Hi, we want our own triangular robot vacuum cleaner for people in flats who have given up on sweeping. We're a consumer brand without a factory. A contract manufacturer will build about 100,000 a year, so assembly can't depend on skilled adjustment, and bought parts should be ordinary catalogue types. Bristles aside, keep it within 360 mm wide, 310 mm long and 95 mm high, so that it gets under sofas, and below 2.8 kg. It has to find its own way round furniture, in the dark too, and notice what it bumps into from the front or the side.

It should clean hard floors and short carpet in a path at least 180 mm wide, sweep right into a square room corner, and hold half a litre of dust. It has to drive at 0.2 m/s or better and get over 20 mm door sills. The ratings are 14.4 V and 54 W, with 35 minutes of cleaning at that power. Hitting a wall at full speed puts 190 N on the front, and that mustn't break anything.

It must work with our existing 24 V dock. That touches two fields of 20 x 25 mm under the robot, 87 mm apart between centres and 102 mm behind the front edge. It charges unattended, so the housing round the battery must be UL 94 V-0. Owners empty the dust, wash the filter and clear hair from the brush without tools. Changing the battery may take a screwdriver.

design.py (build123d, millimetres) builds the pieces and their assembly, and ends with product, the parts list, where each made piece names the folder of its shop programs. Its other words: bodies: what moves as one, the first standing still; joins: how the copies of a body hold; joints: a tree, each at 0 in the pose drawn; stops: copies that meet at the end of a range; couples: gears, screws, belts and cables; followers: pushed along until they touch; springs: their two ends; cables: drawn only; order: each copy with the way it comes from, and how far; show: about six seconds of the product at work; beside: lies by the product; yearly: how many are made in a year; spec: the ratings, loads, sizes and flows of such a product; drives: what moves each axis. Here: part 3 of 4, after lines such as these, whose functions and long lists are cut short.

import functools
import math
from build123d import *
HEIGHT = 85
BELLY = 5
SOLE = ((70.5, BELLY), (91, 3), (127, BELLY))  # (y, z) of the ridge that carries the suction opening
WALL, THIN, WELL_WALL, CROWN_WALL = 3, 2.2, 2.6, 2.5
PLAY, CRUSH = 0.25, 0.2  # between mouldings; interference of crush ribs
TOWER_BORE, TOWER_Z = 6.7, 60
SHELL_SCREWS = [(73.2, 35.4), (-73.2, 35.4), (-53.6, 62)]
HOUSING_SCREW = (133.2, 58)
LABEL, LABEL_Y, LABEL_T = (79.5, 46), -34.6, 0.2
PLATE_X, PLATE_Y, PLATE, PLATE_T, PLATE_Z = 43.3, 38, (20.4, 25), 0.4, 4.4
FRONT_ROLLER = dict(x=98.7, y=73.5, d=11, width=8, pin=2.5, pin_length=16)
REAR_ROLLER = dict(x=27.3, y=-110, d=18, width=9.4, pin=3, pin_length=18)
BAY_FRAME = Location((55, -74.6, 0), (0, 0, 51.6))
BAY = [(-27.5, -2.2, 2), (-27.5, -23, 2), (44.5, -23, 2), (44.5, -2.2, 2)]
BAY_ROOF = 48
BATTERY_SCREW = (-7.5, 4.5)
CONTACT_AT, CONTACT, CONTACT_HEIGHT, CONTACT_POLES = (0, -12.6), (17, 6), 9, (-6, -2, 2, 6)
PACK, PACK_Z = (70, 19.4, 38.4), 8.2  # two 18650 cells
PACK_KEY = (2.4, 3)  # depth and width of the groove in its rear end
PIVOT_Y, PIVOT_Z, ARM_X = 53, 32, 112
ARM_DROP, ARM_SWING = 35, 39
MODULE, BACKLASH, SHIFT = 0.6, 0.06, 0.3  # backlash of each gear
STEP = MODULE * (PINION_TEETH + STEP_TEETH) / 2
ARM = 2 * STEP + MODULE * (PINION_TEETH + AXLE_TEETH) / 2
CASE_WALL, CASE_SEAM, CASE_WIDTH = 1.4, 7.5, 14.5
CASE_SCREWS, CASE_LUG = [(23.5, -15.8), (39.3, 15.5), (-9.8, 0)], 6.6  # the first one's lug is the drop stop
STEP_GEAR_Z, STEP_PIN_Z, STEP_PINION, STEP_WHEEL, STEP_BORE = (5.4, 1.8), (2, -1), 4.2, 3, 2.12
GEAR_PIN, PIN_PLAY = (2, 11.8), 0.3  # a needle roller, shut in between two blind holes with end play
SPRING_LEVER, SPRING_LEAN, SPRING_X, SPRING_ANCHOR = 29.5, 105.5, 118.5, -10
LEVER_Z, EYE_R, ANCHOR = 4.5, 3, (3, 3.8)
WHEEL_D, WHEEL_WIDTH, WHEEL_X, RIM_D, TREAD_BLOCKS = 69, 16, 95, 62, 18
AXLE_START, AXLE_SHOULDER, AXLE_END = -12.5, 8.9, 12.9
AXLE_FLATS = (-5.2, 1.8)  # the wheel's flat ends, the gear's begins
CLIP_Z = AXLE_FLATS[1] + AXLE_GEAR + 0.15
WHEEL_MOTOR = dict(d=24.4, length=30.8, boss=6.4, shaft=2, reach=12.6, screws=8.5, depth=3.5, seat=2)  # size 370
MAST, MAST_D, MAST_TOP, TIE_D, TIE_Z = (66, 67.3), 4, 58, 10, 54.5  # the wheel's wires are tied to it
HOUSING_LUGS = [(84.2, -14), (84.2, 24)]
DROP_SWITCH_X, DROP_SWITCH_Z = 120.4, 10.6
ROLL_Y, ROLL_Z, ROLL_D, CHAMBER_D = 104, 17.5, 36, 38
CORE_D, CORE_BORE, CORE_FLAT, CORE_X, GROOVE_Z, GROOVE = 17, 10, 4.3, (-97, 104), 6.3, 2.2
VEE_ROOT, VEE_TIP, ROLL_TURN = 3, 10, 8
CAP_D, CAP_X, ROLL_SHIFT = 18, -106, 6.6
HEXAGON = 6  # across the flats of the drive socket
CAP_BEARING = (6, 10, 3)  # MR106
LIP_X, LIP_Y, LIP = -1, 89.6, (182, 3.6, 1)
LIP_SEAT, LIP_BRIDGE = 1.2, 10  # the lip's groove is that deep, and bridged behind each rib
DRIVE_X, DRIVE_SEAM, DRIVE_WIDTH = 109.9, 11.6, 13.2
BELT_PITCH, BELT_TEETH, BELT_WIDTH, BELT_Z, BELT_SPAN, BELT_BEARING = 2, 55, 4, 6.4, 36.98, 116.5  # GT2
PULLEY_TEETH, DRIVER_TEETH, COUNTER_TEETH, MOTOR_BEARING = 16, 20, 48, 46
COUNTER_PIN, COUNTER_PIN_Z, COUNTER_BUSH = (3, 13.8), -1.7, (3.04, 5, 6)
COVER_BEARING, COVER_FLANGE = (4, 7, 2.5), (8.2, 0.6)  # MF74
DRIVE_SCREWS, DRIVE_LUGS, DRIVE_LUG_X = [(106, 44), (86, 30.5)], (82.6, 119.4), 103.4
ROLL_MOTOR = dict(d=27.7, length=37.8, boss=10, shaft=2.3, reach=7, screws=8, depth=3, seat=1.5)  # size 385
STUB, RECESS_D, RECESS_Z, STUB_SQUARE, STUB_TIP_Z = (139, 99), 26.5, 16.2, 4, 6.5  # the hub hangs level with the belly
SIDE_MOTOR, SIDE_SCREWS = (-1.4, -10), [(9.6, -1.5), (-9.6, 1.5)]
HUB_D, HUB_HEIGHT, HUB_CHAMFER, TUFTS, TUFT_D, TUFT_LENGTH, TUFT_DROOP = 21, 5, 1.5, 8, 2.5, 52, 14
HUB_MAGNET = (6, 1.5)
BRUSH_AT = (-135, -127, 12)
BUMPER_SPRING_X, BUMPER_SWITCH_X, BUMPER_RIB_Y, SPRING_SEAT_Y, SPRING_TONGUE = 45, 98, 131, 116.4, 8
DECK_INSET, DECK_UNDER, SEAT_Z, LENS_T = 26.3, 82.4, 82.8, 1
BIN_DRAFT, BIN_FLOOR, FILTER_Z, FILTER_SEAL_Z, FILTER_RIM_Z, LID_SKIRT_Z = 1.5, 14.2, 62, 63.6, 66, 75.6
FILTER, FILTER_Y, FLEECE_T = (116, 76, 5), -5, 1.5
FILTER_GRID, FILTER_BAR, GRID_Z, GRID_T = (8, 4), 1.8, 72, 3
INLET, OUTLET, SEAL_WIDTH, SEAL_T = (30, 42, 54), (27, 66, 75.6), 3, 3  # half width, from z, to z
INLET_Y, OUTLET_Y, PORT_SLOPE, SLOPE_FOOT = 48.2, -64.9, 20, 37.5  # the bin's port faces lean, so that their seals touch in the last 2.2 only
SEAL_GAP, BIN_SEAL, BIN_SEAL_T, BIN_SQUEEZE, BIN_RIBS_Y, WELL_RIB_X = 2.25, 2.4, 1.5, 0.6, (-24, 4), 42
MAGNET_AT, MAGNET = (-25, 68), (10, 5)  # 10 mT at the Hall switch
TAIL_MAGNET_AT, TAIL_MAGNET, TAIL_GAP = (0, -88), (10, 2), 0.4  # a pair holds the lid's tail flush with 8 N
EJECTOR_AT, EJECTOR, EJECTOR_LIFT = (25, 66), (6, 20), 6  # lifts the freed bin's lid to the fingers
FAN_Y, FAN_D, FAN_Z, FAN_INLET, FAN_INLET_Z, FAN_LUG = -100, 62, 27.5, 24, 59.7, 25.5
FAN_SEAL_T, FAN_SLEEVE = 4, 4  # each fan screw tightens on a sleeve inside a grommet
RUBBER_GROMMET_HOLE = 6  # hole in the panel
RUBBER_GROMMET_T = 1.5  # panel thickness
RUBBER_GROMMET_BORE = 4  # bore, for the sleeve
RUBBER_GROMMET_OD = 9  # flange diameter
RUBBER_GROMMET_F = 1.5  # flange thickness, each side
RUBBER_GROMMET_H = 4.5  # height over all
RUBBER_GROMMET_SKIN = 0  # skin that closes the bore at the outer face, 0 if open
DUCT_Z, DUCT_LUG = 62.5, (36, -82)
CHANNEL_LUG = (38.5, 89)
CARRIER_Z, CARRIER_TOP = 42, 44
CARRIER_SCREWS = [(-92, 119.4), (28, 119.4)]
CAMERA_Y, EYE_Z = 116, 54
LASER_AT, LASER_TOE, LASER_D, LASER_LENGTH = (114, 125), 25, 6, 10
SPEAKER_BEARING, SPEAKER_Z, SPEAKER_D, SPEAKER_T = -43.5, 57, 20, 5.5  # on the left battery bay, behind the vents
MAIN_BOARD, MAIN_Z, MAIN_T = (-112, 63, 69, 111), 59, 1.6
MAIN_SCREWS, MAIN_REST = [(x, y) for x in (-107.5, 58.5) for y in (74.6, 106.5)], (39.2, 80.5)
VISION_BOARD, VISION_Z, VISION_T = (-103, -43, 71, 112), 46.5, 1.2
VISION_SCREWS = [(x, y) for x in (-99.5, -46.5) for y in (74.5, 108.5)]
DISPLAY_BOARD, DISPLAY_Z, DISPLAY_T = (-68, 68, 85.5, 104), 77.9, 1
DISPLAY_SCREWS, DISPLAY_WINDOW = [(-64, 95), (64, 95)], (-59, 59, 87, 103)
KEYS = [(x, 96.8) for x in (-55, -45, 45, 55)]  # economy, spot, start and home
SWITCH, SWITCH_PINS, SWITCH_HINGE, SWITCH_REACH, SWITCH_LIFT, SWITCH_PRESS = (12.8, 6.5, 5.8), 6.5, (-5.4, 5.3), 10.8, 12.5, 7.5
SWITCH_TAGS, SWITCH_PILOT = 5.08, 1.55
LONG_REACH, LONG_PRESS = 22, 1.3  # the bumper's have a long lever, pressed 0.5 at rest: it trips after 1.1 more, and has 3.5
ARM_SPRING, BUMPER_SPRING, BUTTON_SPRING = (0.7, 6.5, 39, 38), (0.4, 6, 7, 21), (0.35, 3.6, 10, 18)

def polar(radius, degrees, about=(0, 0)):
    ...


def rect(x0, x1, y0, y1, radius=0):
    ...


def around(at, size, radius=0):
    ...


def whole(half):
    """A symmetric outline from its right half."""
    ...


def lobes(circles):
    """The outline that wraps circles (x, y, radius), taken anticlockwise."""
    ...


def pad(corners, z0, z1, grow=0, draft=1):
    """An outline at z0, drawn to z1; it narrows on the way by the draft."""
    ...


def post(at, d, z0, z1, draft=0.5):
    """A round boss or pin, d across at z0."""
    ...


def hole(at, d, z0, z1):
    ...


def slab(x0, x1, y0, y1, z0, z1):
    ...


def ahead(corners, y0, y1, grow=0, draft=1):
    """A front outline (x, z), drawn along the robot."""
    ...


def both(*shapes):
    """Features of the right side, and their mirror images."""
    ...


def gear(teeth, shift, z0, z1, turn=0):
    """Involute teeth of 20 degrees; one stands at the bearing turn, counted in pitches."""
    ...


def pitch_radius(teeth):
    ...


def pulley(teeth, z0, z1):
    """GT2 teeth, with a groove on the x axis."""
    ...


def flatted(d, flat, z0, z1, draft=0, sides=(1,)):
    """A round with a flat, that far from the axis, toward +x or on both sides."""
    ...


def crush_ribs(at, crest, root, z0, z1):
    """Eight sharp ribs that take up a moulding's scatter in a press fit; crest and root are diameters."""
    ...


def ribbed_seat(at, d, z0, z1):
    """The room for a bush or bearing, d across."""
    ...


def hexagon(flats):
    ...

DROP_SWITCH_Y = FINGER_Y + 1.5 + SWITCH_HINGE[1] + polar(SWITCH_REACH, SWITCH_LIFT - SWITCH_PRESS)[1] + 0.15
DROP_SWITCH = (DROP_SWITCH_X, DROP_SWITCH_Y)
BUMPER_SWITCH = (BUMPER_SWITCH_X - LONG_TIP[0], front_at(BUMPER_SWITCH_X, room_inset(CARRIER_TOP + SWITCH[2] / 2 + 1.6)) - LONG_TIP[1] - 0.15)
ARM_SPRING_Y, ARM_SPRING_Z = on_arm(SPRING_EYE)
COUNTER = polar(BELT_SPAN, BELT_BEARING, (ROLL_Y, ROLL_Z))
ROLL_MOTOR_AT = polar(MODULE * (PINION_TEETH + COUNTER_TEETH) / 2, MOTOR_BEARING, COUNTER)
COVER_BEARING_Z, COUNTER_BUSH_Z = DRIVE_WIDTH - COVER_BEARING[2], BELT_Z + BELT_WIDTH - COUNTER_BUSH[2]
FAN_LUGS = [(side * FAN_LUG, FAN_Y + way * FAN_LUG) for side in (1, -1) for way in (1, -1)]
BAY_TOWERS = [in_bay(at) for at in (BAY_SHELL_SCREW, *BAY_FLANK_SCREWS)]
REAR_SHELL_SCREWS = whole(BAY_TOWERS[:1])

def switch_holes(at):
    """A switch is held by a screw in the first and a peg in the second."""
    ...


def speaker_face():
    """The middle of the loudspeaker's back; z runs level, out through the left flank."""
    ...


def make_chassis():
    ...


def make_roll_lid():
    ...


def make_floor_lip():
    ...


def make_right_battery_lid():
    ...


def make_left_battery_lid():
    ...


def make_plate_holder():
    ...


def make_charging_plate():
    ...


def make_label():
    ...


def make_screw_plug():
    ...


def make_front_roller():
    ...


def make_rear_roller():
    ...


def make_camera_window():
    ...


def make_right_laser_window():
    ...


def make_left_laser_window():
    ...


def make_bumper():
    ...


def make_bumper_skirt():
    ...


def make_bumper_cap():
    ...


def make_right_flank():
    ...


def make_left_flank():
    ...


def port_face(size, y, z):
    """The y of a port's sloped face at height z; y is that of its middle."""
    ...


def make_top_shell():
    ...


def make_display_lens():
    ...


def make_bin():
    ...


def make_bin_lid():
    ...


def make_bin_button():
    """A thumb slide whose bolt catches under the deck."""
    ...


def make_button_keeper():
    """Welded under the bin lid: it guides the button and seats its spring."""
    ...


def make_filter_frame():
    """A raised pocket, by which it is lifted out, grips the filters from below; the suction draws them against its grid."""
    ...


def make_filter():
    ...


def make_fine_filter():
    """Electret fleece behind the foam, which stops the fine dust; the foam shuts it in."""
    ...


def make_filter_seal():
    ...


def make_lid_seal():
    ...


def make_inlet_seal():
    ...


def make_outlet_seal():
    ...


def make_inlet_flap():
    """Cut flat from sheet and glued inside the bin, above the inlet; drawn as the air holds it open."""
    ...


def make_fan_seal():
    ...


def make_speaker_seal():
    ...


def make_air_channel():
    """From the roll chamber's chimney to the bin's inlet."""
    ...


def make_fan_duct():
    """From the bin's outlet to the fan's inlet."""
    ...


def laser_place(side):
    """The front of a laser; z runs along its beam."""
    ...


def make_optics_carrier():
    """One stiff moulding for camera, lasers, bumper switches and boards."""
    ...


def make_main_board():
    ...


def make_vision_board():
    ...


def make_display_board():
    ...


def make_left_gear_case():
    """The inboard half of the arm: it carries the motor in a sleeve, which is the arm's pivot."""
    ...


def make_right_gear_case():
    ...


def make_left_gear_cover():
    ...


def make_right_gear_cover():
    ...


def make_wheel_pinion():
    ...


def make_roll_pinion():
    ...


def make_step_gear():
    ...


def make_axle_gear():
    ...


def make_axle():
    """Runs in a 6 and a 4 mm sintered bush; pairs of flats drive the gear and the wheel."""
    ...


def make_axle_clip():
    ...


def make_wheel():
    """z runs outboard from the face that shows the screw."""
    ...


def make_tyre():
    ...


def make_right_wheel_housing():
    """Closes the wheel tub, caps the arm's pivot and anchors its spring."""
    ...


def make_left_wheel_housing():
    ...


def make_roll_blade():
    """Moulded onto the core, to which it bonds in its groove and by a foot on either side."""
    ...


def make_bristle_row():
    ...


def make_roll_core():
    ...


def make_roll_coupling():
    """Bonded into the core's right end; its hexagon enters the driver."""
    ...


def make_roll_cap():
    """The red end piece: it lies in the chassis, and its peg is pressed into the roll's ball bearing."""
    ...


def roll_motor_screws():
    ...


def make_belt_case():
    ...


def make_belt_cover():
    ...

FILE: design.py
def belt_phase():
    """Bearings of a groove of the small and of the large pulley, from the line between them."""
    small, large = pitch_radius(PULLEY_TEETH), pitch_radius(DRIVER_TEETH)
    lean = math.asin((small - large) / BELT_SPAN)
    run = BELT_SPAN * math.cos(lean)
    return math.degrees(math.pi / 2 - lean + BELT_PITCH / 2 / small), math.degrees(math.pi / 2 - lean - (BELT_PITCH / 2 - run) % BELT_PITCH / large)


def make_counter_gear():
    """The motor's pinion drives its wheel; its pulley drives the belt. It runs on a bronze bush."""
    turn = BELT_BEARING + 180 + belt_phase()[0] - MOTOR_BEARING
    with BuildPart() as part:
        add([gear(COUNTER_TEETH, -SHIFT, 2.2, 5.6, 0.5), hole((0, 0), 13, 5.6, BELT_Z - 0.2), Rot(0, 0, turn) * pulley(PULLEY_TEETH, BELT_Z - 0.2, BELT_Z + BELT_WIDTH + 0.25)])
        add([ribbed_seat((0, 0), COUNTER_BUSH[1], COUNTER_BUSH_Z, DRIVE_SEAM), post((0, 0), COUNTER_PIN[0] + 0.7, COUNTER_BUSH_Z, 0, 2)], mode=Mode.SUBTRACT)
    return part.part


def make_roll_driver():
    """Pulley and drive socket in one; a ball bearing on each side of the belt carries it."""
    top, bore, seat = BELT_Z + BELT_WIDTH + 0.1, COVER_BEARING[0], COVER_BEARING_Z
    with BuildPart() as driver:
        add([hole((0, 0), 10.04, 0.2, 4.8), *crush_ribs((0, 0), 10 + CRUSH, 9.5, 0.8, 4.8), hole((0, 0), 11.4, 4.8, 5.3), hole((0, 0), 14.2, 5.3, BELT_Z - 0.2)])
        add([hole((0, 0), bore + 0.9, top, seat), hole((0, 0), bore + 0.02, seat, DRIVE_WIDTH - 0.6), post((0, 0), bore + 0.02, DRIVE_WIDTH - 0.6, DRIVE_WIDTH - 0.1, 30)])
        add(crush_ribs((0, 0), bore + CRUSH, bore - 0.3, seat, DRIVE_WIDTH - 0.8))
        add(Rot(0, 0, BELT_BEARING + 180 + belt_phase()[1] - ROLL_TURN) * pulley(DRIVER_TEETH, BELT_Z - 0.2, top))
        add([pad(hexagon(HEXAGON + 0.1), 0.2, 8.6, draft=0.5), post((0, 0), 7.8, 0.2, 1.1, 45)], mode=Mode.SUBTRACT)
    return driver.part


# ---------------------------------------------------------------- side brush
def tuft_place(k):
    """The root of a tuft; x runs along it."""
    return Rot(0, 0, 360 * (k + 0.5) / TUFTS) * Pos(5.6, 0, HUB_HEIGHT / 2 - 0.1) * Rot(0, TUFT_DROOP, 0)


def hub_pocket():
    return hole((0, 0), HUB_MAGNET[0] + 0.15, 0, HUB_MAGNET[1])


def brush_hub_blank():
    with BuildPart() as hub:
        add([post((0, 0), HUB_D, HUB_CHAMFER, 0, 45), post((0, 0), HUB_D, HUB_CHAMFER, HUB_HEIGHT, 1), post((0, 0), 8, HUB_HEIGHT, HUB_HEIGHT + 2.5, 1)])
        add([post(polar(7.6, 360 * k / TUFTS), 1.8, HUB_HEIGHT, 1.4, 2) for k in range(TUFTS)], mode=Mode.SUBTRACT)
        add(post((0, 0), HUB_D - 2.6, HUB_HEIGHT, HUB_HEIGHT - 0.6) - hole((0, 0), 8.02, 0, 9), mode=Mode.SUBTRACT)
        add([pad(around((0, 0), (STUB_SQUARE, STUB_SQUARE)), HUB_HEIGHT + 2.5, 1, 0.18, 0.6), hub_pocket()], mode=Mode.SUBTRACT)  # the square drives, the magnet holds
    return hub.part


def make_brush_hub():
    with BuildPart() as hub:
        add(brush_hub_blank())
        add([tuft_place(k) * (Plane.YZ * hole((0, 0), TUFT_D, 0, 8)) for k in range(TUFTS)], mode=Mode.SUBTRACT)
    return hub.part

def make_tuft():
    """Nylon bristles that fan out from a bound root."""
    with BuildPart() as tuft:
        add(Plane.YZ * hole((0, 0), TUFT_D, 0, 13))
        for tilt, strands, spread in ((-1.3, 7, 2.7), (0, 8, 2.9), (1.3, 7, 2.5)):
            comb = [(8, -0.7)]
            for k in range(strands):
                way, length = (k - (strands - 1) / 2) * spread, TUFT_LENGTH - 10 - 1.2 * (k % 3)
                comb += [polar(length, way - 0.55, (10, 0)), polar(length, way + 0.55, (10, 0))]
                comb += [polar(13, way + spread / 2, (10, 0))] if k < strands - 1 else []
            add(Pos(8, 0, -0.45 * tilt) * Rot(0, tilt, 0) * Pos(-8, 0, 0) * pad([*comb, (8, 0.7)], -0.25, 0.25, draft=0))
    return tuft.part


# ---------------------------------------------------------------- springs and bought parts
def coil(spring, length):
    wire, outer = spring[:2]
    with BuildPart() as tube:
        with BuildSketch():
            Circle(outer / 2)
            Circle(outer / 2 - wire, mode=Mode.SUBTRACT)
        extrude(amount=length)
    return tube.part


ARM_SPRING_LENGTH = ARM_SPRING_Y - EYE_R - SPRING_ANCHOR
BUMPER_SPRING_LENGTH = BUMPER_RIB_Y - SPRING_SEAT_Y
BUTTON_SPRING_Y, BUTTON_SPRING_LENGTH, BUTTON_SPRING_Z = 60.3, 14.6, 77.3


def make_arm_spring():
    return coil(ARM_SPRING, ARM_SPRING_LENGTH)


def make_bumper_spring():
    return coil(BUMPER_SPRING, BUMPER_SPRING_LENGTH)


def make_button_spring():
    return coil(BUTTON_SPRING, BUTTON_SPRING_LENGTH)


def make_screw(d, length, tapping=True):
    """A pan head screw with a cross recess."""
    head, high = {2: (3.8, 1.66), 2.2: (4.2, 1.8), 2.5: (5, 2.1), 2.9: (5.5, 2.4), 3: (5.6, 2.4)}[d]
    point = 0.8 * d if tapping else 0.12 * d
    with BuildPart() as screw:
        with BuildSketch(Plane.XZ):
            with BuildLine():
                Polyline((0.32 * head, high), (0, high), (0, -length), (d * (0.1 if tapping else 0.38), -length), (d / 2, point - length), (d / 2, 0), (head / 2, 0), (head / 2, high / 2))
                TangentArc((head / 2, high / 2), (0.32 * head, high), tangent=(0, 1))
            make_face()
        revolve(axis=Axis.Z)
        add([Rot(0, 0, turn) * pad(around((0, 0), (0.55 * head, 0.14 * head)), high, high / 2, draft=5) for turn in (0, 90)], mode=Mode.SUBTRACT)
    return screw.part


def make_pin(d, length):
    with BuildPart() as pin:
        add(hole((0, 0), d, 0, length))
        chamfer(pin.edges().filter_by(GeomType.CIRCLE), d / 10)
    return pin.part


def make_ring(bore, outside, length):
    """A bush, a bearing ring or a magnet, standing on z = 0."""
    with BuildPart() as ring:
        add(hole((0, 0), outside, 0, length))
        if bore:
            Hole(bore / 2)
        chamfer(ring.edges().filter_by(GeomType.CIRCLE), min(0.3 if outside - bore > 3.5 else 0.15, length / 5))
    return ring.part


def make_flanged_ring():
    """The outer ring of the belt cover's bearing; its flange lies on z = 0."""
    (bore, outside, width), (flange, t) = COVER_BEARING, COVER_FLANGE
    with BuildPart() as ring:
        add([hole((0, 0), outside, 0, width), hole((0, 0), flange, 0, t)])
        Hole(bore / 2 + 0.7)
    return ring.part


def make_motor(motor, thread, encoder):
    """A brushed can motor; its front lies on z = 0, its screws on y."""
    back = -motor["length"]
    with BuildPart() as can:
        add(hole((0, 0), motor["d"], back, 0))
        chamfer(can.edges().filter_by(GeomType.CIRCLE), 0.6)
        add([hole((0, 0), motor["boss"], 0, 1.4), *[slab(-1.2, 1.2, way * 9.3, way * 9.7, back - (2 if encoder else 4), back) for way in (-1, 1)]])
        if encoder:  # Hall board and its plug
            add([hole((0, 0), 22, back - 2.4, back - 1.2), slab(-10, -7.6, -4.5, 4.5, back - 6, back - 2.4)])
        add([hole((0, 0), motor["shaft"] + 0.06, back - 3 if encoder else back + 1, 2), *[hole((0, way * motor["screws"]), thread, -motor["depth"], 0) for way in (-1, 1)]], mode=Mode.SUBTRACT)
    return can.part


def make_motor_shaft(motor, encoder):
    back, d = -motor["length"], motor["shaft"]
    with BuildPart() as shaft:
        add([hole((0, 0), d, back - 3 if encoder else back + 1.1, motor["reach"] - 4.4), flatted(d, d / 2 - 0.4, motor["reach"] - 4.4, motor["reach"])])
        if encoder:
            add(hole((0, 0), 13, back - 5.4, back - 3))  # magnet disc
    return shaft.part


def make_side_motor():
    """A flat gear head with its motor on top; it seats on z = 0."""
    with BuildPart() as unit:
        add([pad(lobes([(0, 0, 12.4), (*SIDE_MOTOR, 12.4)]), 0, 13, draft=0), hole(SIDE_MOTOR, 24, 13, 26), hole((0, 0), 8, -2.6, 0), slab(SIDE_MOTOR[0] - 6, SIDE_MOTOR[0], SIDE_MOTOR[1] - 6, SIDE_MOTOR[1] - 2, 26, 28)])
        add([hole((0, 0), 5.06, -3, 10.1), *[hole(at, 2.5, 0, 6.5) for at in SIDE_SCREWS]], mode=Mode.SUBTRACT)
    return unit.part


def make_side_shaft():
    with BuildPart() as shaft:
        add([hole((0, 0), 5, -3, 10), hole((0, 0), 7.4, -5, -2.7), Rot(0, 0, 20) * pad(around((0, 0), (STUB_SQUARE, STUB_SQUARE)), -5, STUB_TIP_Z - RECESS_Z - THIN, draft=0)])
        chamfer(shaft.faces().sort_by(Axis.Z)[0].edges(), 0.6)
    return shaft.part


def make_fan_housing():
    """A brushless blower: inlet on top, outlets toward the flanks and the tail, four lugs."""
    r, neck, top = FAN_D / 2, FAN_INLET / 2, FAN_INLET_Z - FAN_Z
    with BuildPart() as fan:
        with BuildSketch(Plane.XZ):
            Polygon((1.53, 1), (1.53, 11), (15, 11), (15, 2), (r - 1.6, 2), (r - 1.6, 20), (neck, top - 5), (neck, top), (neck + 5, top), (neck + 5, top - 4), (r, 21), (r, 0), (0, 0), (0, 1), align=None)
        revolve(axis=Axis.Z)
        for turn in (45, 135, 225, 315):
            add(Rot(0, 0, turn) * (pad(lobes([(r - 5, 0, 4.5), (FAN_LUG * math.sqrt(2), 0, 5)]), 0, RUBBER_GROMMET_T, draft=0) - hole((FAN_LUG * math.sqrt(2), 0), RUBBER_GROMMET_HOLE, -1, 3)))
        add([Rot(0, 0, turn) * slab(22, 40, -9, 9, 6, 19) for turn in (-12, -90, -168)], mode=Mode.SUBTRACT)
        add(slab(-5, 5, r - 1, r + 2, 3, 8))  # socket of its driver
    return fan.part


def make_impeller():
    with BuildPart() as impeller:
        add([hole((0, 0), 3, 1.1, 12), hole((0, 0), 52, 11.5, 12.7), post((0, 0), 10, 12.7, 18, 35)])
        add([Rot(0, 0, 40 * k) * pad([polar(9, 0), polar(18, 22), polar(26, 48), polar(26, 50.4), polar(17.6, 26), polar(9, 7)], 12.7, 19, draft=0) for k in range(9)])
        add(hole((0, 0), 52, 19, 20) - hole((0, 0), FAN_INLET, 18, 21))
    return impeller.part


def make_rubber_grommet_grommet():
    with BuildPart() as grommet:
        with Locations((0, 0, RUBBER_GROMMET_F / 2), (0, 0, -RUBBER_GROMMET_T - RUBBER_GROMMET_F / 2)):
            Cylinder(RUBBER_GROMMET_OD / 2, RUBBER_GROMMET_F)
        fillet(grommet.edges(), 0.4 * RUBBER_GROMMET_F)
        with Locations((0, 0, -RUBBER_GROMMET_T / 2)):
            Cylinder(RUBBER_GROMMET_HOLE / 2, RUBBER_GROMMET_T)  # the groove that the panel sits in
        with Locations((0, 0, RUBBER_GROMMET_F - RUBBER_GROMMET_SKIN)):
            Cylinder(RUBBER_GROMMET_BORE / 2, RUBBER_GROMMET_H - RUBBER_GROMMET_SKIN, align=(Align.CENTER, Align.CENTER, Align.MAX), mode=Mode.SUBTRACT)
        rims = grommet.edges().filter_by(GeomType.CIRCLE).filter_by(lambda e: abs(e.radius - RUBBER_GROMMET_BORE / 2) < 0.01).sort_by(Axis.Z)
        fillet(rims[:1] if RUBBER_GROMMET_SKIN else rims, 0.2 * RUBBER_GROMMET_F)
    return grommet.part


def make_cable_tie():
    with BuildPart() as tie:
        add([hole((0, 0), TIE_D + 2, -1.25, 1.25), slab(-2.5, 2.5, -TIE_D / 2 - 3.6, -TIE_D / 2 - 0.2, -2.35, 2.35)])
        Hole(TIE_D / 2)
    return tie.part


def make_battery_pack():
    """Two 18650 cells, one above the other, with their protection in a case; x runs forward along them."""
    length, width, height = PACK
    with BuildPart() as pack:
        with BuildSketch(Plane.YZ):
            with Locations((0, height / 2)):
                RectangleRounded(width, height, 8)
        extrude(amount=length / 2, both=True)
        chamfer(pack.edges().filter_by(Plane.YZ), 0.6)
        add(pad(around((-length / 2, 0), (2 * PACK_KEY[0], PACK_KEY[1])), 0, height, draft=0), mode=Mode.SUBTRACT)
        add(slab(-12, 12, -5, 5, -0.4, 1))  # a ribbon to pull it out by, folded flat
    return pack.part


def make_battery_contact():
    """Four sprung contacts, pressed in by the pack, in a block whose two arms clip over the bay's roof; its flange lies on z = 0."""
    reach = PACK_Z + PACK[2] - BAY_ROOF
    with BuildPart() as block:
        add([pad(around((0, 0), CONTACT), 0, CONTACT_HEIGHT, -0.1, 0), pad(around((0, 0), CONTACT), -0.7, 0, 1, 0)])
        end, top = CONTACT[0] / 2, CONTACT_HEIGHT - 1
        add(both(slab(end - 1.5, end, -3, 3, THIN + 0.1, top)), mode=Mode.SUBTRACT)
        add(both(ahead([(end - 0.8, top + 0.5), (end - 0.2, THIN + 0.1), (end + 0.4, THIN + 0.1), (end - 0.1, top + 0.5)], -2, 2, draft=0)))
        add([slab(x - 1, x + 1, -1.5, 1.5, reach, -0.5) for x in CONTACT_POLES])
    return block.part


def make_switch_case():
    length, high, thick = SWITCH
    with BuildPart() as case:
        add(pad(rect(-length / 2, length / 2, -1.5, high - 1.5, 0.4), 0, thick, draft=0))
        add([slab(x - 0.25, x + 0.25, -5, -1.5, thick / 2 - 0.6, thick / 2 + 0.6) for x in (-SWITCH_TAGS, 0, SWITCH_TAGS)])
        add([hole((way * SWITCH_PINS / 2, 0), 2.1, 0, thick) for way in (-1, 1)] + [hole(SWITCH_HINGE, 1.3, thick / 2 - 1.7, thick / 2 + 1.7)], mode=Mode.SUBTRACT)
    return case.part


def make_switch_lever(reach):
    """About its hinge, along x."""
    middle = SWITCH[2] / 2
    with BuildPart() as lever:
        add([hole((0, 0), 1.2, middle - 1.6, middle + 1.6), slab(0, reach, -0.15, 0.15, middle - 1.6, middle + 1.6)])
    return lever.part


def make_belt():
    """Round the counter pulley at the origin and the driver on x."""
    small, large = pitch_radius(PULLEY_TEETH), pitch_radius(DRIVER_TEETH)
    lean = math.asin((small - large) / BELT_SPAN)
    run, wrap = BELT_SPAN * math.cos(lean), large * (math.pi - 2 * lean)

    def point(s, out):
        """That far along the pitch line, clockwise from the top of the small pulley, and that far outside it."""
        tilt = math.degrees(lean)
        if s < run:
            return polar(s, -tilt, polar(small + out, 90 - tilt))
        if s < run + wrap:
            return polar(large + out, 90 - tilt - math.degrees((s - run) / large), (BELT_SPAN, 0))
        if s < 2 * run + wrap:
            return polar(s - run - wrap, 180 + tilt, polar(large + out, tilt - 90, (BELT_SPAN, 0)))
        return polar(small + out, tilt - 90 - math.degrees((s - 2 * run - wrap) / small))

    tooth = [(-0.68, 0), (-0.48, 0.47), (-0.21, 0.7), (0.21, 0.7), (0.48, 0.47), (0.68, 0)]
    with BuildPart() as belt:
        add(pad(lobes([(0, 0, small + 0.38), (BELT_SPAN, 0, large + 0.38)]), 0, BELT_WIDTH, draft=0))
        add(pad([point((k + 0.5) * BELT_PITCH + along, -0.25 - depth) for k in range(BELT_TEETH) for along, depth in tooth], 0, BELT_WIDTH, draft=0), mode=Mode.SUBTRACT)
    return belt.part


def make_ejector():
    """Its nose lies on z = 0."""
    d, length = EJECTOR
    with BuildPart() as body:
        add(hole((0, 0), d, -length, 0))
        chamfer(body.edges().filter_by(GeomType.CIRCLE), 0.5)
        add([hole((0, 0), 3.06, -10.3, 0), slab(-0.4, 0.4, -d, d, -length, 1.2 - length)], mode=Mode.SUBTRACT)
    return body.part


def make_ejector_pin():
    """Its tip lies on z = 0."""
    with BuildPart() as pin:
        add(hole((0, 0), 3, -10.5, 0))
        fillet(pin.edges().sort_by(Axis.Z)[-1], 0.8)
    return pin.part


def make_key_pad():
    """Carries a touch key up to the lens, which squeezes it to this height."""
    with BuildPart() as foam:
        with BuildSketch():
            Rectangle(4, 4)
        extrude(amount=HEIGHT - LENS_T - DISPLAY_Z - DISPLAY_T + 0.2)
    return foam.part


def make_camera():
    """A board camera; z runs along its view."""
    with BuildPart() as camera:
        add([slab(-9, 9, -9, 9, 0, 1.2), slab(-7, 7, -7, 7, 1.2, 5), hole((0, 0), 12, 5, 11), slab(-6.5, 6.5, -2, 2, -1.5, 0)])
        add(post((0, 0), 9, 11, 10, 45), mode=Mode.SUBTRACT)
    return camera.part


def make_laser():
    with BuildPart() as laser:
        add(hole((0, 0), LASER_D, -LASER_LENGTH, 0))
        add(hole((0, 0), 3, -0.6, 0), mode=Mode.SUBTRACT)
    return laser.part


def make_speaker():
    """Its rim's front lies on z = 0."""
    r = SPEAKER_D / 2
    with BuildPart() as speaker:
        with BuildSketch(Plane.XZ):
            Polygon((0, -1.2), (3.5, -1.6), (r - 1.5, -0.5), (r - 1.5, 0), (r, 0), (r, -1), (r - 1.4, -1), (r - 2.5, -2.2), (5.5, -2.2), (5.5, -SPEAKER_T), (0, -SPEAKER_T), align=None)
        revolve(axis=Axis.Z)
    return speaker.part


# ---------------------------------------------------------------- places. Of a pair, copy 1 is the right one
ON_BACK = Pos(0, 0, HEIGHT) * Rot(0, 180, 0)
OVER = Rot(180, 0, 0)
SIDES = {"right": 1, "left": -1}
HANDS = tuple(SIDES.values())


def at(x, y, z):
    return ON_BACK * Pos(x, y, z)


def spot(x, y, z):
    return [-x, y, HEIGHT - z]


def way(x, y, z):
    return [-x, y, -z]


def origin(place):
    return list(place.position)


def crosswise(x, y, z):
    """z of the piece runs to the robot's right, its x forward."""
    return at(x, y, z) * Plane.YZ.location


def in_bays(u, v, z):
    (x, y, _), turn = BAY_FRAME.position, BAY_FRAME.orientation.Z
    return [at(side * x, y, z) * Rot(0, 0, side * turn) * Pos(side * u, v, 0) * Rot(0, 0, 90 - side * 90) for side in HANDS]


def on_port(size, y, out):
    """A seal's place on a port's sloped face, or on the face that lies that far outside it."""
    side, slope = math.copysign(1, y), math.radians(PORT_SLOPE)
    z = sum(size[1:]) / 2 + SEAL_GAP / 2 * math.sin(slope)
    return at(0, port_face(size, y, z) + side * out / math.cos(slope), z) * Rot(-side * (90 + PORT_SLOPE), 0, 0)


SPEAKER_PLACE = speaker_face() * Rot(0, 1, 0) * Pos(0, 0, SPEAKER_T)  # it leans with its tab
ARMS = [ON_BACK * Plane((side * ARM_X, PIVOT_Y, PIVOT_Z), x_dir=(0, *polar(-1, ARM_DROP)), z_dir=(side, 0, 0)).location for side in HANDS]
AXLES = [arm * Pos(ARM, 0, 0) for arm in ARMS]
WHEELS = [axle * Pos(0, 0, WHEEL_X - ARM_X) for axle in AXLES]
ROLLERS = {name: [(side * roller["x"], roller["y"], roller["d"] / 2) for side in HANDS] for name, roller in (("front", FRONT_ROLLER), ("rear", REAR_ROLLER))}
ROLL_AXIS = crosswise(0, ROLL_Y, ROLL_Z)
ROLL = ROLL_AXIS * Rot(0, 0, ROLL_TURN)
DRIVE = crosswise(DRIVE_X, 0, 0)
ROLL_MOTOR_PLACE = DRIVE * Pos(*ROLL_MOTOR_AT) * Rot(0, 0, MOTOR_BEARING)
SIDE_PLACE = at(*STUB, RECESS_Z + THIN)
FAN_PLACE = at(0, FAN_Y, FAN_Z)
BRUSH_PLACE = Pos(*BRUSH_AT)
SWITCHES = [at(*DROP_SWITCH, DROP_SWITCH_Z) * Rot(0, 0, 180), at(-DROP_SWITCH_X, DROP_SWITCH_Y, DROP_SWITCH_Z + SWITCH[2]) * OVER]
SWITCHES += [at(*BUMPER_SWITCH, CARRIER_TOP), at(-BUMPER_SWITCH[0], BUMPER_SWITCH[1], CARRIER_TOP + SWITCH[2]) * Rot(0, 180, 0)]
SWITCH_SCREWS = [(*xy, z + SWITCH[2]) for switch, z in ((DROP_SWITCH, DROP_SWITCH_Z), (BUMPER_SWITCH, CARRIER_TOP)) for xy in whole(switch_holes(switch)[:1])]
LEVER_ANGLES = 2 * [SWITCH_LIFT - SWITCH_PRESS] + 2 * [SWITCH_LIFT - LONG_PRESS]
LEVERS = [place * Pos(*SWITCH_HINGE) * Rot(0, 0, angle) for place, angle in zip(SWITCHES, LEVER_ANGLES)]
ALONG = Rot(-90, 0, 0)  # z of the piece runs forward
ARM_SPRING_ENDS = [[(side * SPRING_X, SPRING_ANCHOR + y, ARM_SPRING_Z) for y in (0, ARM_SPRING_LENGTH)] for side in HANDS]
BUMPER_SPRING_ENDS = [[(side * BUMPER_SPRING_X, y, CARRIER_TOP + BUMPER_SPRING[1] / 2 + 0.1) for y in (SPRING_SEAT_Y, BUMPER_RIB_Y)] for side in HANDS]
BUTTON_SPRING_ENDS = [(0, BUTTON_SPRING_Y + y, BUTTON_SPRING_Z) for y in (0, BUTTON_SPRING_LENGTH)]

if __name__ == "__main__":
    screw, short_screw, long_screw = make_screw(2.9, 9.5), make_screw(2.2, 6.5), make_screw(2.9, 13)
    step_gear, axle_gear, axle, wheel, tyre, wheel_pinion = make_step_gear(), make_axle_gear(), make_axle(), make_wheel(), make_tyre(), make_wheel_pinion()
    wheel_motor, wheel_shaft = make_motor(WHEEL_MOTOR, 3, True), make_motor_shaft(WHEEL_MOTOR, True)
    blade, bristles, tuft, plug, mount, bush = make_roll_blade(), make_bristle_row(), make_tuft(), make_screw_plug(), make_rubber_grommet_grommet(), make_ring(6, 10, 6)
    switch = make_switch_case()
    assembly = Compound(
        children=[
            ON_BACK * make_chassis(),  # Chassis-1
            at(0, LABEL_Y, BELLY + 0.05) * make_label(),  # Label-1
            *[at(side * PLATE_X, PLATE_Y, 0) * make_plate_holder() for side in HANDS],  # Plate holder
            *[at(side * PLATE_X, PLATE_Y, 0) * make_charging_plate() for side in HANDS],  # Charging plate
            *[at(*xy, BELLY) * plug for xy in SHELL_SCREWS + whole([HOUSING_SCREW])],  # Screw plug
            *[crosswise(*xyz) * make_front_roller() for xyz in ROLLERS["front"]],  # Front roller
            *[crosswise(*xyz) * Pos(0, 0, -FRONT_ROLLER["pin_length"] / 2) * make_pin(FRONT_ROLLER["pin"], FRONT_ROLLER["pin_length"]) for xyz in ROLLERS["front"]],  # Front roller pin
            *[crosswise(*xyz) * make_rear_roller() for xyz in ROLLERS["rear"]],  # Rear roller
            *[crosswise(*xyz) * Pos(0, 0, -REAR_ROLLER["pin_length"] / 2) * make_pin(REAR_ROLLER["pin"], REAR_ROLLER["pin_length"]) for xyz in ROLLERS["rear"]],  # Rear roller pin
            *[place * make_battery_contact() for place in in_bays(*CONTACT_AT, BAY_ROOF)],  # Battery contact
            *[place * make_battery_pack() for place in in_bays((BAY[0][0] + BAY[2][0]) / 2, CONTACT_AT[1], PACK_Z)],  # Battery pack
            ON_BACK * make_right_battery_lid(),  # Right battery lid-1
            ON_BACK * make_left_battery_lid(),  # Left battery lid-1
            *[place * OVER * screw for place in in_bays(*BATTERY_SCREW, 7.7)],  # Battery lid screw
            ARMS[0] * make_right_gear_case(),  # Right gear case-1
            ARMS[1] * make_left_gear_case(),  # Left gear case-1
            ARMS[0] * make_right_gear_cover(),  # Right gear cover-1
            ARMS[1] * make_left_gear_cover(),  # Left gear cover-1
            *[arm * Pos(x, -side * y, CASE_SEAM + 1.5) * short_screw for arm, side in zip(ARMS, HANDS) for x, y in CASE_SCREWS],  # Gear case screw
            *[arm * wheel_motor for arm in ARMS],  # Wheel motor
            *[arm * wheel_shaft for arm in ARMS],  # Wheel motor shaft
            *[arm * Pos(0, side * WHEEL_MOTOR["screws"], WHEEL_MOTOR["seat"]) * make_screw(3, 5, False) for arm in ARMS for side in HANDS],  # Wheel motor screw
            *[arm * Pos(0, 0, WHEEL_MOTOR["reach"] - 3.4) * wheel_pinion for arm in ARMS],  # Wheel pinion
            *[arm * Pos(STEP * k, 0, z) * make_pin(*GEAR_PIN) for arm in ARMS for k, z in enumerate(STEP_PIN_Z, 1)],  # Gear pin
            *[arm * Pos(STEP, 0, STEP_GEAR_Z[0]) * step_gear for arm in ARMS],  # First gear
            *[arm * Pos(2 * STEP, 0, STEP_GEAR_Z[1]) * step_gear for arm in ARMS],  # Second gear
            *[place * Pos(0, 0, AXLE_FLATS[1]) * axle_gear for place in AXLES],  # Axle gear
            *[place * axle for place in AXLES],  # Axle
            *[place * Pos(0, 0, CLIP_Z + 0.02) * make_axle_clip() for place in AXLES],  # Axle clip
            *[place * Pos(0, 0, -4.5) * bush for place in AXLES],  # Axle bush
            *[place * Pos(0, 0, AXLE_SHOULDER + 0.2) * make_ring(4, 8, 4) for place in AXLES],  # Cover bush
            *[place * wheel for place in WHEELS],  # Wheel
            *[place * tyre for place in WHEELS],  # Tyre
            *[place * Pos(0, 0, AXLE_START - 2) * OVER * make_screw(3, 8, False) for place in AXLES],  # Wheel screw
            ON_BACK * make_right_wheel_housing(),  # Right wheel housing-1
            ON_BACK * make_left_wheel_housing(),  # Left wheel housing-1
            *[at(side * x, y, PIVOT_Z + 2) * screw for side in HANDS for x, y in HOUSING_LUGS],  # Housing screw
            *[at(*xy, PIVOT_Z - THIN) * OVER * screw for xy in whole([HOUSING_SCREW])],  # Outer housing screw
            *[at(*rear) * ALONG * make_arm_spring() for rear, _ in ARM_SPRING_ENDS],  # Arm spring
            *[place * switch for place in SWITCHES[:2]],  # Switch
            *[place * make_switch_lever(SWITCH_REACH) for place in LEVERS[:2]],  # Switch lever
            *[place * make_switch_case() for place in SWITCHES[2:]],  # Bumper switch
            *[place * make_switch_lever(LONG_REACH) for place in LEVERS[2:]],  # Bumper switch lever
            *[at(*xyz) * make_screw(2, 10) for xyz in SWITCH_SCREWS],  # Switch screw
            *[at(side * MAST[0], MAST[1] + (MAST_D - TIE_D) / 2, TIE_Z) * make_cable_tie() for side in HANDS],  # Cable tie
            ROLL * make_roll_core(),  # Roll core-1
            *[ROLL * Rot(0, 0, turn) * blade for turn in (90, 270)],  # Roll blade
            *[ROLL * Rot(0, 0, turn) * bristles for turn in (0, 180)],  # Bristle row
            ROLL * Pos(0, 0, CORE_X[1]) * make_roll_coupling(),  # Roll coupling-1
            ROLL * Pos(0, 0, CORE_X[0]) * make_ring(CAP_BEARING[0] + 1.7, *CAP_BEARING[1:]),  # Cap bearing outer ring-1
            ROLL_AXIS * Pos(0, 0, CORE_X[0]) * make_ring(CAP_BEARING[0], CAP_BEARING[0] + 1.6, CAP_BEARING[2]),  # Cap bearing inner ring-1
            ROLL_AXIS * Pos(0, 0, CAP_X) * make_roll_cap(),  # Roll cap-1
            ON_BACK * make_roll_lid(),  # Roll lid-1
            at(LIP_X, LIP_Y + LIP[2] / 2, SOLE[1][1] + LIP_SEAT - LIP[1] / 2) * Rot(90, 0, 0) * make_floor_lip(),  # Floor lip-1
            DRIVE * make_belt_case(),  # Belt case-1
            DRIVE * make_belt_cover(),  # Belt cover-1
            *[DRIVE * Pos(*xy, DRIVE_WIDTH) * short_screw for xy in DRIVE_SCREWS],  # Belt cover screw
            ROLL_MOTOR_PLACE * make_motor(ROLL_MOTOR, 2.5, False),  # Roll motor-1
            ROLL_MOTOR_PLACE * Rot(0, 0, 180) * make_motor_shaft(ROLL_MOTOR, False),  # Roll motor shaft-1
            *[DRIVE * Pos(*xy, ROLL_MOTOR["seat"]) * make_screw(2.5, 4, False) for xy in roll_motor_screws()],  # Roll motor screw
            ROLL_MOTOR_PLACE * Pos(0, 0, ROLL_MOTOR["reach"] - 4.4) * Rot(0, 0, 180) * make_roll_pinion(),  # Roll pinion-1
            DRIVE * Pos(*COUNTER, COUNTER_PIN_Z) * make_pin(*COUNTER_PIN),  # Counter pin-1
            DRIVE * Pos(*COUNTER) * Rot(0, 0, MOTOR_BEARING) * make_counter_gear(),  # Counter gear-1
            DRIVE * Pos(*COUNTER, COUNTER_BUSH_Z) * make_ring(*COUNTER_BUSH),  # Counter bush-1
            ROLL * Pos(0, 0, DRIVE_X) * make_roll_driver(),  # Roll driver-1
            ROLL * Pos(0, 0, DRIVE_X + 0.8) * make_ring(10, 12.4, 4),  # Bearing inner ring-1
            ROLL * Pos(0, 0, DRIVE_X + 0.8) * make_ring(12.5, 15, 4),  # Bearing outer ring-1
            ROLL * Pos(0, 0, DRIVE_X + COVER_BEARING_Z) * make_ring(COVER_BEARING[0], COVER_BEARING[0] + 1.3, COVER_BEARING[2]),  # Cover bearing inner ring-1
            ROLL * Pos(0, 0, DRIVE_X + COVER_BEARING_Z) * make_flanged_ring(),  # Cover bearing outer ring-1
            DRIVE * Pos(*COUNTER, BELT_Z) * Rot(0, 0, BELT_BEARING + 180) * make_belt(),  # Belt-1
            at(DRIVE_LUG_X, DRIVE_LUGS[0], CARRIER_Z) * screw,  # Drive screw-1
            SIDE_PLACE * make_side_motor(),  # Side brush motor-1
            SIDE_PLACE * make_side_shaft(),  # Side brush stub-1
            *[SIDE_PLACE * Pos(*xy, -THIN) * OVER * make_screw(2.5, 8, False) for xy in SIDE_SCREWS],  # Side motor screw
            BRUSH_PLACE * make_brush_hub(),  # Brush hub-1
            BRUSH_PLACE * make_ring(0, *HUB_MAGNET),  # Brush magnet-1
            *[BRUSH_PLACE * tuft_place(k) * tuft for k in range(TUFTS)],  # Tuft
            FAN_PLACE * make_fan_housing(),  # Fan-1
            FAN_PLACE * make_impeller(),  # Impeller-1
            *[at(*xy, FAN_Z + RUBBER_GROMMET_T) * mount for xy in FAN_LUGS],  # Fan mount
            *[at(*xy, FAN_Z - RUBBER_GROMMET_F) * make_ring(3.1, RUBBER_GROMMET_BORE, FAN_SLEEVE) for xy in FAN_LUGS],  # Fan sleeve
            *[at(*xy, FAN_Z - RUBBER_GROMMET_F + FAN_SLEEVE) * make_ring(3.2, 7, 0.5) for xy in FAN_LUGS],  # Fan washer
            *[at(*xy, FAN_Z - RUBBER_GROMMET_F + FAN_SLEEVE + 0.5) * long_screw for xy in FAN_LUGS],  # Fan screw
            at(0, FAN_Y, FAN_INLET_Z) * make_fan_seal(),  # Fan seal-1
            ON_BACK * make_air_channel(),  # Air channel-1
            ON_BACK * make_optics_carrier(),  # Optics carrier-1
            *[at(*xy, CARRIER_TOP) * make_screw(2.9, 12) for xy in whole([CHANNEL_LUG]) + [(DRIVE_LUG_X, DRIVE_LUGS[1])]],  # Channel screw
            *[at(*xy, CARRIER_TOP) * screw for xy in CARRIER_SCREWS],  # Carrier screw
            at(0, CAMERA_Y, EYE_Z) * ALONG * make_camera(),  # Camera-1
            *[ON_BACK * laser_place(side) * make_laser() for side in HANDS],  # Laser
            ON_BACK * SPEAKER_PLACE * make_speaker(),  # Loudspeaker-1
            ON_BACK * SPEAKER_PLACE * make_speaker_seal(),  # Speaker seal-1
            at(0, 0, VISION_Z) * make_vision_board(),  # Vision board-1
            *[at(*xy, VISION_Z + VISION_T) * short_screw for xy in VISION_SCREWS],  # Vision board screw
            at(0, 0, MAIN_Z) * make_main_board(),  # Main board-1
            *[at(*xy, MAIN_Z + MAIN_T) * screw for xy in MAIN_SCREWS],  # Main board screw
            ON_BACK * make_bumper(),  # Bumper-1
            ON_BACK * make_bumper_skirt(),  # Bumper skirt-1
            ON_BACK * make_bumper_cap(),  # Bumper cap-1
            ON_BACK * make_camera_window(),  # Camera window-1
            ON_BACK * make_right_laser_window(),  # Right laser window-1
            ON_BACK * make_left_laser_window(),  # Left laser window-1
            *[at(*rear) * ALONG * make_bumper_spring() for rear, _ in BUMPER_SPRING_ENDS],  # Bumper spring
            ON_BACK * make_right_flank(),  # Right flank-1
            ON_BACK * make_left_flank(),  # Left flank-1
            *[at(*xy, TOWER_Z - THIN) * OVER * screw for xy in whole(BAY_TOWERS[1:])],  # Flank screw
            ON_BACK * make_top_shell(),  # Top shell-1
            *[at(*xy, TOWER_Z - THIN) * OVER * screw for xy in SHELL_SCREWS + REAR_SHELL_SCREWS],  # Shell screw
            ON_BACK * make_fan_duct(),  # Fan duct-1
            *[at(*xy, DUCT_Z) * OVER * screw for xy in whole([DUCT_LUG])],  # Duct screw
            at(0, 0, DISPLAY_Z) * make_display_board(),  # Display board-1
            *[at(*xy, DISPLAY_Z) * OVER * make_screw(2.2, 5.5) for xy in DISPLAY_SCREWS],  # Display screw
            *[at(*xy, DISPLAY_Z + DISPLAY_T) * make_key_pad() for xy in KEYS],  # Key pad
            at(0, 0, HEIGHT - LENS_T) * make_display_lens(),  # Display lens-1
            ON_BACK * make_bin(),  # Bin-1
            ON_BACK * make_inlet_flap(),  # Inlet flap-1
            *[on_port(INLET, INLET_Y, out) * make_inlet_seal() for out in (0, SEAL_GAP + WELL_WALL)],  # Inlet seal
            *[on_port(OUTLET, OUTLET_Y, out) * make_outlet_seal() for out in (0, SEAL_GAP + WELL_WALL)],  # Outlet seal
            at(*EJECTOR_AT, SEAT_Z - 0.5) * make_ejector(),  # Ejector-1
            at(*EJECTOR_AT, SEAT_Z + 0.2) * make_ejector_pin(),  # Ejector pin-1
            ON_BACK * make_filter_frame(),  # Filter frame-1
            at(0, FILTER_Y, GRID_Z - FLEECE_T) * make_fine_filter(),  # Fine filter-1
            at(0, FILTER_Y, GRID_Z - FLEECE_T - FILTER[2]) * make_filter(),  # Filter-1

            at(0, 0, FILTER_SEAL_Z) * make_filter_seal(),  # Filter seal-1
            at(0, 0, LID_SKIRT_Z) * make_lid_seal(),  # Lid seal-1
            ON_BACK * make_bin_lid(),  # Bin lid-1
            at(*MAGNET_AT, SEAT_Z - MAGNET[1]) * make_ring(0, *MAGNET),  # Bin magnet-1
            *[at(*TAIL_MAGNET_AT, SEAT_Z + 0.2 - TAIL_MAGNET[1] - k * (TAIL_MAGNET[1] + TAIL_GAP)) * make_ring(0, *TAIL_MAGNET) for k in (0, 1)],  # Tail magnet
            ON_BACK * make_bin_button(),  # Bin button-1
            ON_BACK * make_button_keeper(),  # Button keeper-1
            at(*BUTTON_SPRING_ENDS[0]) * ALONG * make_button_spring(),  # Button spring-1
        ]
    )


# ---------------------------------------------------------------- the product
GREY, DARK, COVER, BLACK = "#524d49 plastic", "#45413e plastic", "#414245 plastic", "#1c1c1d plastic"
UP, DOWN, FORWARD, RIGHT = way(0, 0, 1), way(0, 0, -1), way(0, 1, 0), way(1, 0, 0)


def made(name, material, finish, folder=None, **more):
    return {name: {"folder": folder or name.lower().replace(" ", "_"), "material": material, "finish": finish, **more}}


def unit(name, material, finish, grams, **more):
    return {"bought": name, "material": material, "finish": finish, "grams": grams, **more}


def tapped(d, pitch, places, z0, z1):
    return [{"male": False, "d": d, "pitch": pitch, "from": [*xy, z0], "to": [*xy, z1]} for xy in places]


def copies(name, first, last=None):
    return [f"{name}-{k}" for k in range(first, (last or first) + 1)]


def put(names, direction=None, travel=30, **more):
    return {"put": [names] if isinstance(names, str) else names, **({"from": direction, "travel": travel} if direction else {}), **more}


def hinge(name, on, point, axis, **more):
    return {"name": name, "type": "hinge", "on": on, "moves": name, "at": point, "axis": axis, **more}


def mesh(follower, driver, ratio, *between):
    return {"follows": follower, "drive": driver, "ratio": ratio, "between": list(between)}


PAIR = [(hand, side, k) for k, (hand, side) in enumerate(SIDES.items(), 1)]
WHEEL_MOTOR_NAME = "brushed DC motor 370, 12 V, 5200 rpm, stall 0.016 N m at 1.1 A, with Hall encoder"
ROLL_MOTOR_NAME = "brushed DC motor RS-385 with short D shaft, 12 V 9 W, 9500 rpm, stall 0.05 N m at 4.3 A"
SIDE_MOTOR_NAME = "side brush gear motor 12 V 2 W, 50:1, 150 rpm"
FAN_NAME = "brushless fan motor 14.4 V 30 W with centrifugal impeller and driver, 18000 rpm, 2.2 kPa"
SWITCH_NAME = "lever microswitch 12.8 x 5.8, 30 V 0.1 A, solder pins"
LONG_SWITCH_NAME = "lever microswitch 12.8 x 5.8 with long lever, 30 V 0.1 A, 0.3 N, solder pins"
EJECTOR_NAME = "long-stroke spring plunger M6 x 20, stroke 6.5, 10 to 15 N"
BEARING_NAME = "ball bearing 6700, 10 x 15 x 4"
CAP_BEARING_NAME = "sealed ball bearing MR106-2RS, 6 x 10 x 3"
COVER_BEARING_NAME = "flanged ball bearing MF74-ZZ, 4 x 7 x 2.5"
NEEDLE = "bearing steel 100Cr6, hardened and ground", "steel"
BRONZE = "sintered bronze SINT-A50, oil-soaked", "bronze, brass-coloured"
SCREWS = {
    "TAPPING 2.9x9.5": ("Battery lid screw", "Housing screw", "Outer housing screw", "Drive screw", "Carrier screw", "Main board screw", "Flank screw", "Shell screw", "Duct screw"),
    "TAPPING 2.9x12": ("Channel screw",),
    "TAPPING 2.9x13": ("Fan screw",),
    "TAPPING 2.2x6.5": ("Gear case screw", "Belt cover screw", "Vision board screw"),
    "TAPPING 2x10": ("Switch screw",),
    "TAPPING 2.2x5.5": ("Display screw",),
    "ISO7045 M3x5": ("Wheel motor screw",),
    "ISO7045 M3x8": ("Wheel screw",),
    "ISO7045 M2.5x4": ("Roll motor screw",),
    "ISO7045 M2.5x8": ("Side motor screw",),
}

PIECES = {
    **made("Chassis", "PC-ABS V0", GREY),
    **made("Label", "PET", "#f1efea plastic"),
    **made("Plate holder", "ABS", "#3d3a38 plastic"),
    **made("Charging plate", "brass C260", "nickel", set=True),
    **made("Screw plug", "rubber EPDM", DARK),
    **made("Front roller", "acetal (POM)", "#2e2c2b plastic"),
    **made("Rear roller", "acetal (POM)", "#2e2c2b plastic"),
    **made("Right battery lid", "PC-ABS V0", GREY),
    **made("Left battery lid", "PC-ABS V0", GREY),
    **{name: piece for hand in ("Right", "Left") for part in ("gear case", "gear cover") for name, piece in made(f"{hand} {part}", "PA6-GF30", BLACK).items()},
    **made("Wheel pinion", "PA6", "white plastic"),
    **made("First gear", "acetal (POM)", "white plastic", "step_gear"),
    **made("Second gear", "PA6-GF30", "white plastic"),
    **made("Axle gear", "sintered steel", "steel"),
    **made("Axle", "stainless steel 303", "stainless steel", threads=tapped(3, 0.5, [(0, 0)], AXLE_START, AXLE_START + 7)),
    **made("Wheel", "ABS", BLACK),
    **made("Tyre", "TPE", "#2b2a29 rubber"),
    **made("Right wheel housing", "ABS", BLACK),
    **made("Left wheel housing", "ABS", BLACK),
    **made("Arm spring", "spring steel", "steel"),
    **made("Roll core", "ABS", BLACK),
    **made("Roll blade", "TPE", "#202021 rubber"),
    **made("Roll coupling", "ABS", BLACK),
    **made("Roll cap", "acetal (POM)", "#d8261c plastic"),
    **made("Roll lid", "PC-ABS", GREY),
    **made("Floor lip", "rubber EPDM", "#2b2a29 rubber"),
    **made("Belt case", "PA6-GF30", BLACK),
    **made("Belt cover", "PA6-GF30", BLACK),
    **made("Roll pinion", "PA6", "white plastic"),
    **made("Counter gear", "acetal (POM)", "white plastic"),
    **made("Roll driver", "acetal (POM)", "white plastic"),
    **made("Brush hub", "PA6", BLACK),
    **made("Fan seal", "foam", "dark grey foam"),
    **made("Speaker seal", "foam", "dark grey foam"),
    **made("Air channel", "ABS", BLACK),
    **made("Optics carrier", "PBT-GF30", BLACK),
    **made("Vision board", "FR4", "green"),
    **made("Main board", "FR4", "green"),
    **made("Display board", "FR4", "green"),
    **made("Bumper", "PC-ABS", DARK),
    **made("Bumper skirt", "PC-ABS", DARK),
    **made("Bumper cap", "PC-ABS", COVER),
    **made("Camera window", "PC", "clear"),
    **made("Right laser window", "PC", "clear"),
    **made("Left laser window", "PC", "clear"),
    **made("Bumper spring", "spring steel", "steel"),
    **made("Right flank", "PC-ABS", COVER),
    **made("Left flank", "PC-ABS", COVER),
    **made("Top shell", "PC-ABS", COVER),
    **made("Fan duct", "ABS", BLACK),
    **made("Display lens", "PC", "#141416 plastic"),
    **made("Bin", "PC", "#6b6e72 plastic"),
    **made("Inlet seal", "foam", "dark grey foam"),
    **made("Outlet seal", "foam", "dark grey foam"),
    **made("Inlet flap", "rubber EPDM", "#2b2a29 rubber"),
    **made("Filter seal", "foam", "dark grey foam"),
    **made("Lid seal", "foam", "dark grey foam"),
    **made("Filter frame", "ABS", "light grey plastic"),
    **made("Filter", "foam", "#2f5f9e foam"),
    **made("Fine filter", "felt", "white felt"),
    **made("Bin lid", "PC-ABS", COVER),
    **made("Bin button", "acetal (POM)", BLACK),
    **made("Button keeper", "PC-ABS", BLACK),
    **made("Button spring", "stainless steel 304", "stainless steel"),
    **{name: {"bought": size, "finish": "zinc steel"} for size, names in SCREWS.items() for name in names},
    "Front roller pin": {"bought": "ISO2338 2.5x16"},
    "Rear roller pin": {"bought": "ISO2338 3x18"},
    "Gear pin": unit("needle roller DIN 5402, 2 x 11.8", *NEEDLE, 0.29),
    "Counter pin": unit("needle roller DIN 5402, 3 x 13.8", *NEEDLE, 0.76),
    "Bin magnet": {"bought": "MAGNET 10x5"},
    "Tail magnet": {"bought": "MAGNET 10x2"},
    "Brush magnet": {"bought": "MAGNET 6x1.5"},
    "Fan washer": {"bought": "ISO7089 M3"},
    "Axle clip": {"bought": "DIN6799 4"},
    "Axle bush": unit("sintered bronze bush 6 x 10 x 6", *BRONZE, 2),
    "Counter bush": unit("sintered bronze bush 3 x 5 x 6", *BRONZE, 0.5),
    "Cover bush": unit("sintered bronze bush 4 x 8 x 4", *BRONZE, 1),
    "Bearing inner ring": unit(BEARING_NAME, "steel", "steel", 0.9),
    "Bearing outer ring": unit(BEARING_NAME, "steel", "steel", 1),
    "Cap bearing inner ring": unit(CAP_BEARING_NAME, "steel", "steel", 0.3),
    "Cap bearing outer ring": unit(CAP_BEARING_NAME, "steel", "steel", 0.45),
    "Cover bearing inner ring": unit(COVER_BEARING_NAME, "steel", "steel", 0.15),
    "Cover bearing outer ring": unit(COVER_BEARING_NAME, "steel", "steel", 0.25),
    "Belt": unit("timing belt GT2, 4 wide, endless, 110 long, 55 teeth", "rubber CR", "black rubber", 0.8),
    "Wheel motor": unit(WHEEL_MOTOR_NAME, "steel", "zinc steel", 54, threads=tapped(3, 0.5, [(0, side * WHEEL_MOTOR["screws"]) for side in HANDS], 0, -WHEEL_MOTOR["depth"])),
    "Wheel motor shaft": unit(WHEEL_MOTOR_NAME, "steel", "steel", 3),
    "Roll motor": unit(ROLL_MOTOR_NAME, "steel", "zinc steel", 75, threads=tapped(2.5, 0.45, [(0, side * ROLL_MOTOR["screws"]) for side in HANDS], 0, -ROLL_MOTOR["depth"])),
    "Roll motor shaft": unit(ROLL_MOTOR_NAME, "steel", "steel", 1.5),
    "Side brush motor": unit(SIDE_MOTOR_NAME, "PA6-GF30", BLACK, 42, threads=tapped(2.5, 0.45, SIDE_SCREWS, 0, 6.5)),
    "Side brush stub": unit(SIDE_MOTOR_NAME, "steel", "steel", 4),
    "Fan": unit(FAN_NAME, "PBT-GF30", BLACK, 115),
    "Impeller": unit(FAN_NAME, "PBT-GF30", "light grey plastic", 15),
    "Fan mount": unit("rubber grommet for a 6 mm hole, 6 x 4, 1.5 mm panel", "rubber", "black rubber", 0.23, flexible=True),
    "Fan sleeve": unit("brass spacer 3.1 x 4 x 4", "brass", "brass", 0.17),
    "Cable tie": unit("cable tie 2.5 x 100, nylon, 80 N", "PA6", "natural white nylon", 0.3, flexible=True),
    "Ejector": unit(EJECTOR_NAME, "steel", "blackened steel", 3, threads=[{"male": True, "d": EJECTOR[0], "pitch": -1, "from": [0, 0, -EJECTOR[1]], "to": [0, 0, 0]}]),
    "Ejector pin": unit(EJECTOR_NAME, "steel", "steel", 0.5),
    "Key pad": unit("conductive foam pad 4 x 4 x 7.5, self-adhesive", "foam", "grey foam", 0.02),
    "Switch": unit(SWITCH_NAME, "pbt", "black plastic", 0.5),
    "Switch lever": unit(SWITCH_NAME, "stainless steel 301", "stainless steel", 0.1),
    "Bumper switch": unit(LONG_SWITCH_NAME, "pbt", "black plastic", 0.5),
    "Bumper switch lever": unit(LONG_SWITCH_NAME, "stainless steel 301", "stainless steel", 0.2),
    "Battery pack": unit("lithium-ion battery pack 2S1P 18650, 7.2 V 2.5 Ah 10 A, cased and keyed, with pull ribbon, protection and thermistor", "lithium-ion cells", "#2d56a0 plastic", 115),
    "Battery contact": unit("sprung battery connector, clip-in, 4 poles, 4 mm pitch, 10 A, housing UL 94 V-0", "PA6", "black plastic", 1),
    "Camera": unit("CMOS camera module 3.3 V 0.3 W, 18 x 18, with 120 degree lens and band filter", "PC", "black plastic", 5),
    "Laser": unit("line laser module 3.3 V 0.1 W, 808 nm, class 1, 6 x 10", "brass", "brass", 2),
    "Loudspeaker": unit("small loudspeaker 20 x 5.5, 8 ohm, 0.5 W", "steel", "zinc steel", 3),
    "Bristle row": unit("nylon strip brush, 11 high, cut to length", "nylon bristles", "#a9a8a6 plastic", 4),
    "Tuft": unit("tuft of nylon bristles 0.15 x 52", "nylon bristles", "#121213 plastic", 0.2),
}


def arm_copies(hand, k):
    case = [f"{hand.title()} gear case-1", f"{hand.title()} gear cover-1", f"Wheel motor-{k}", f"Axle bush-{k}", f"Cover bush-{k}"]
    return case + copies("Gear case screw", 3 * k - 2, 3 * k) + copies("Wheel motor screw", 2 * k - 1, 2 * k) + copies("Gear pin", 2 * k - 1, 2 * k)


SWITCH_JOINTS = {f"{hand} {what} switch": f"{lever}-{k}" for what, lever in (("drop", "Switch lever"), ("bumper", "Bumper switch lever")) for hand, _, k in PAIR}
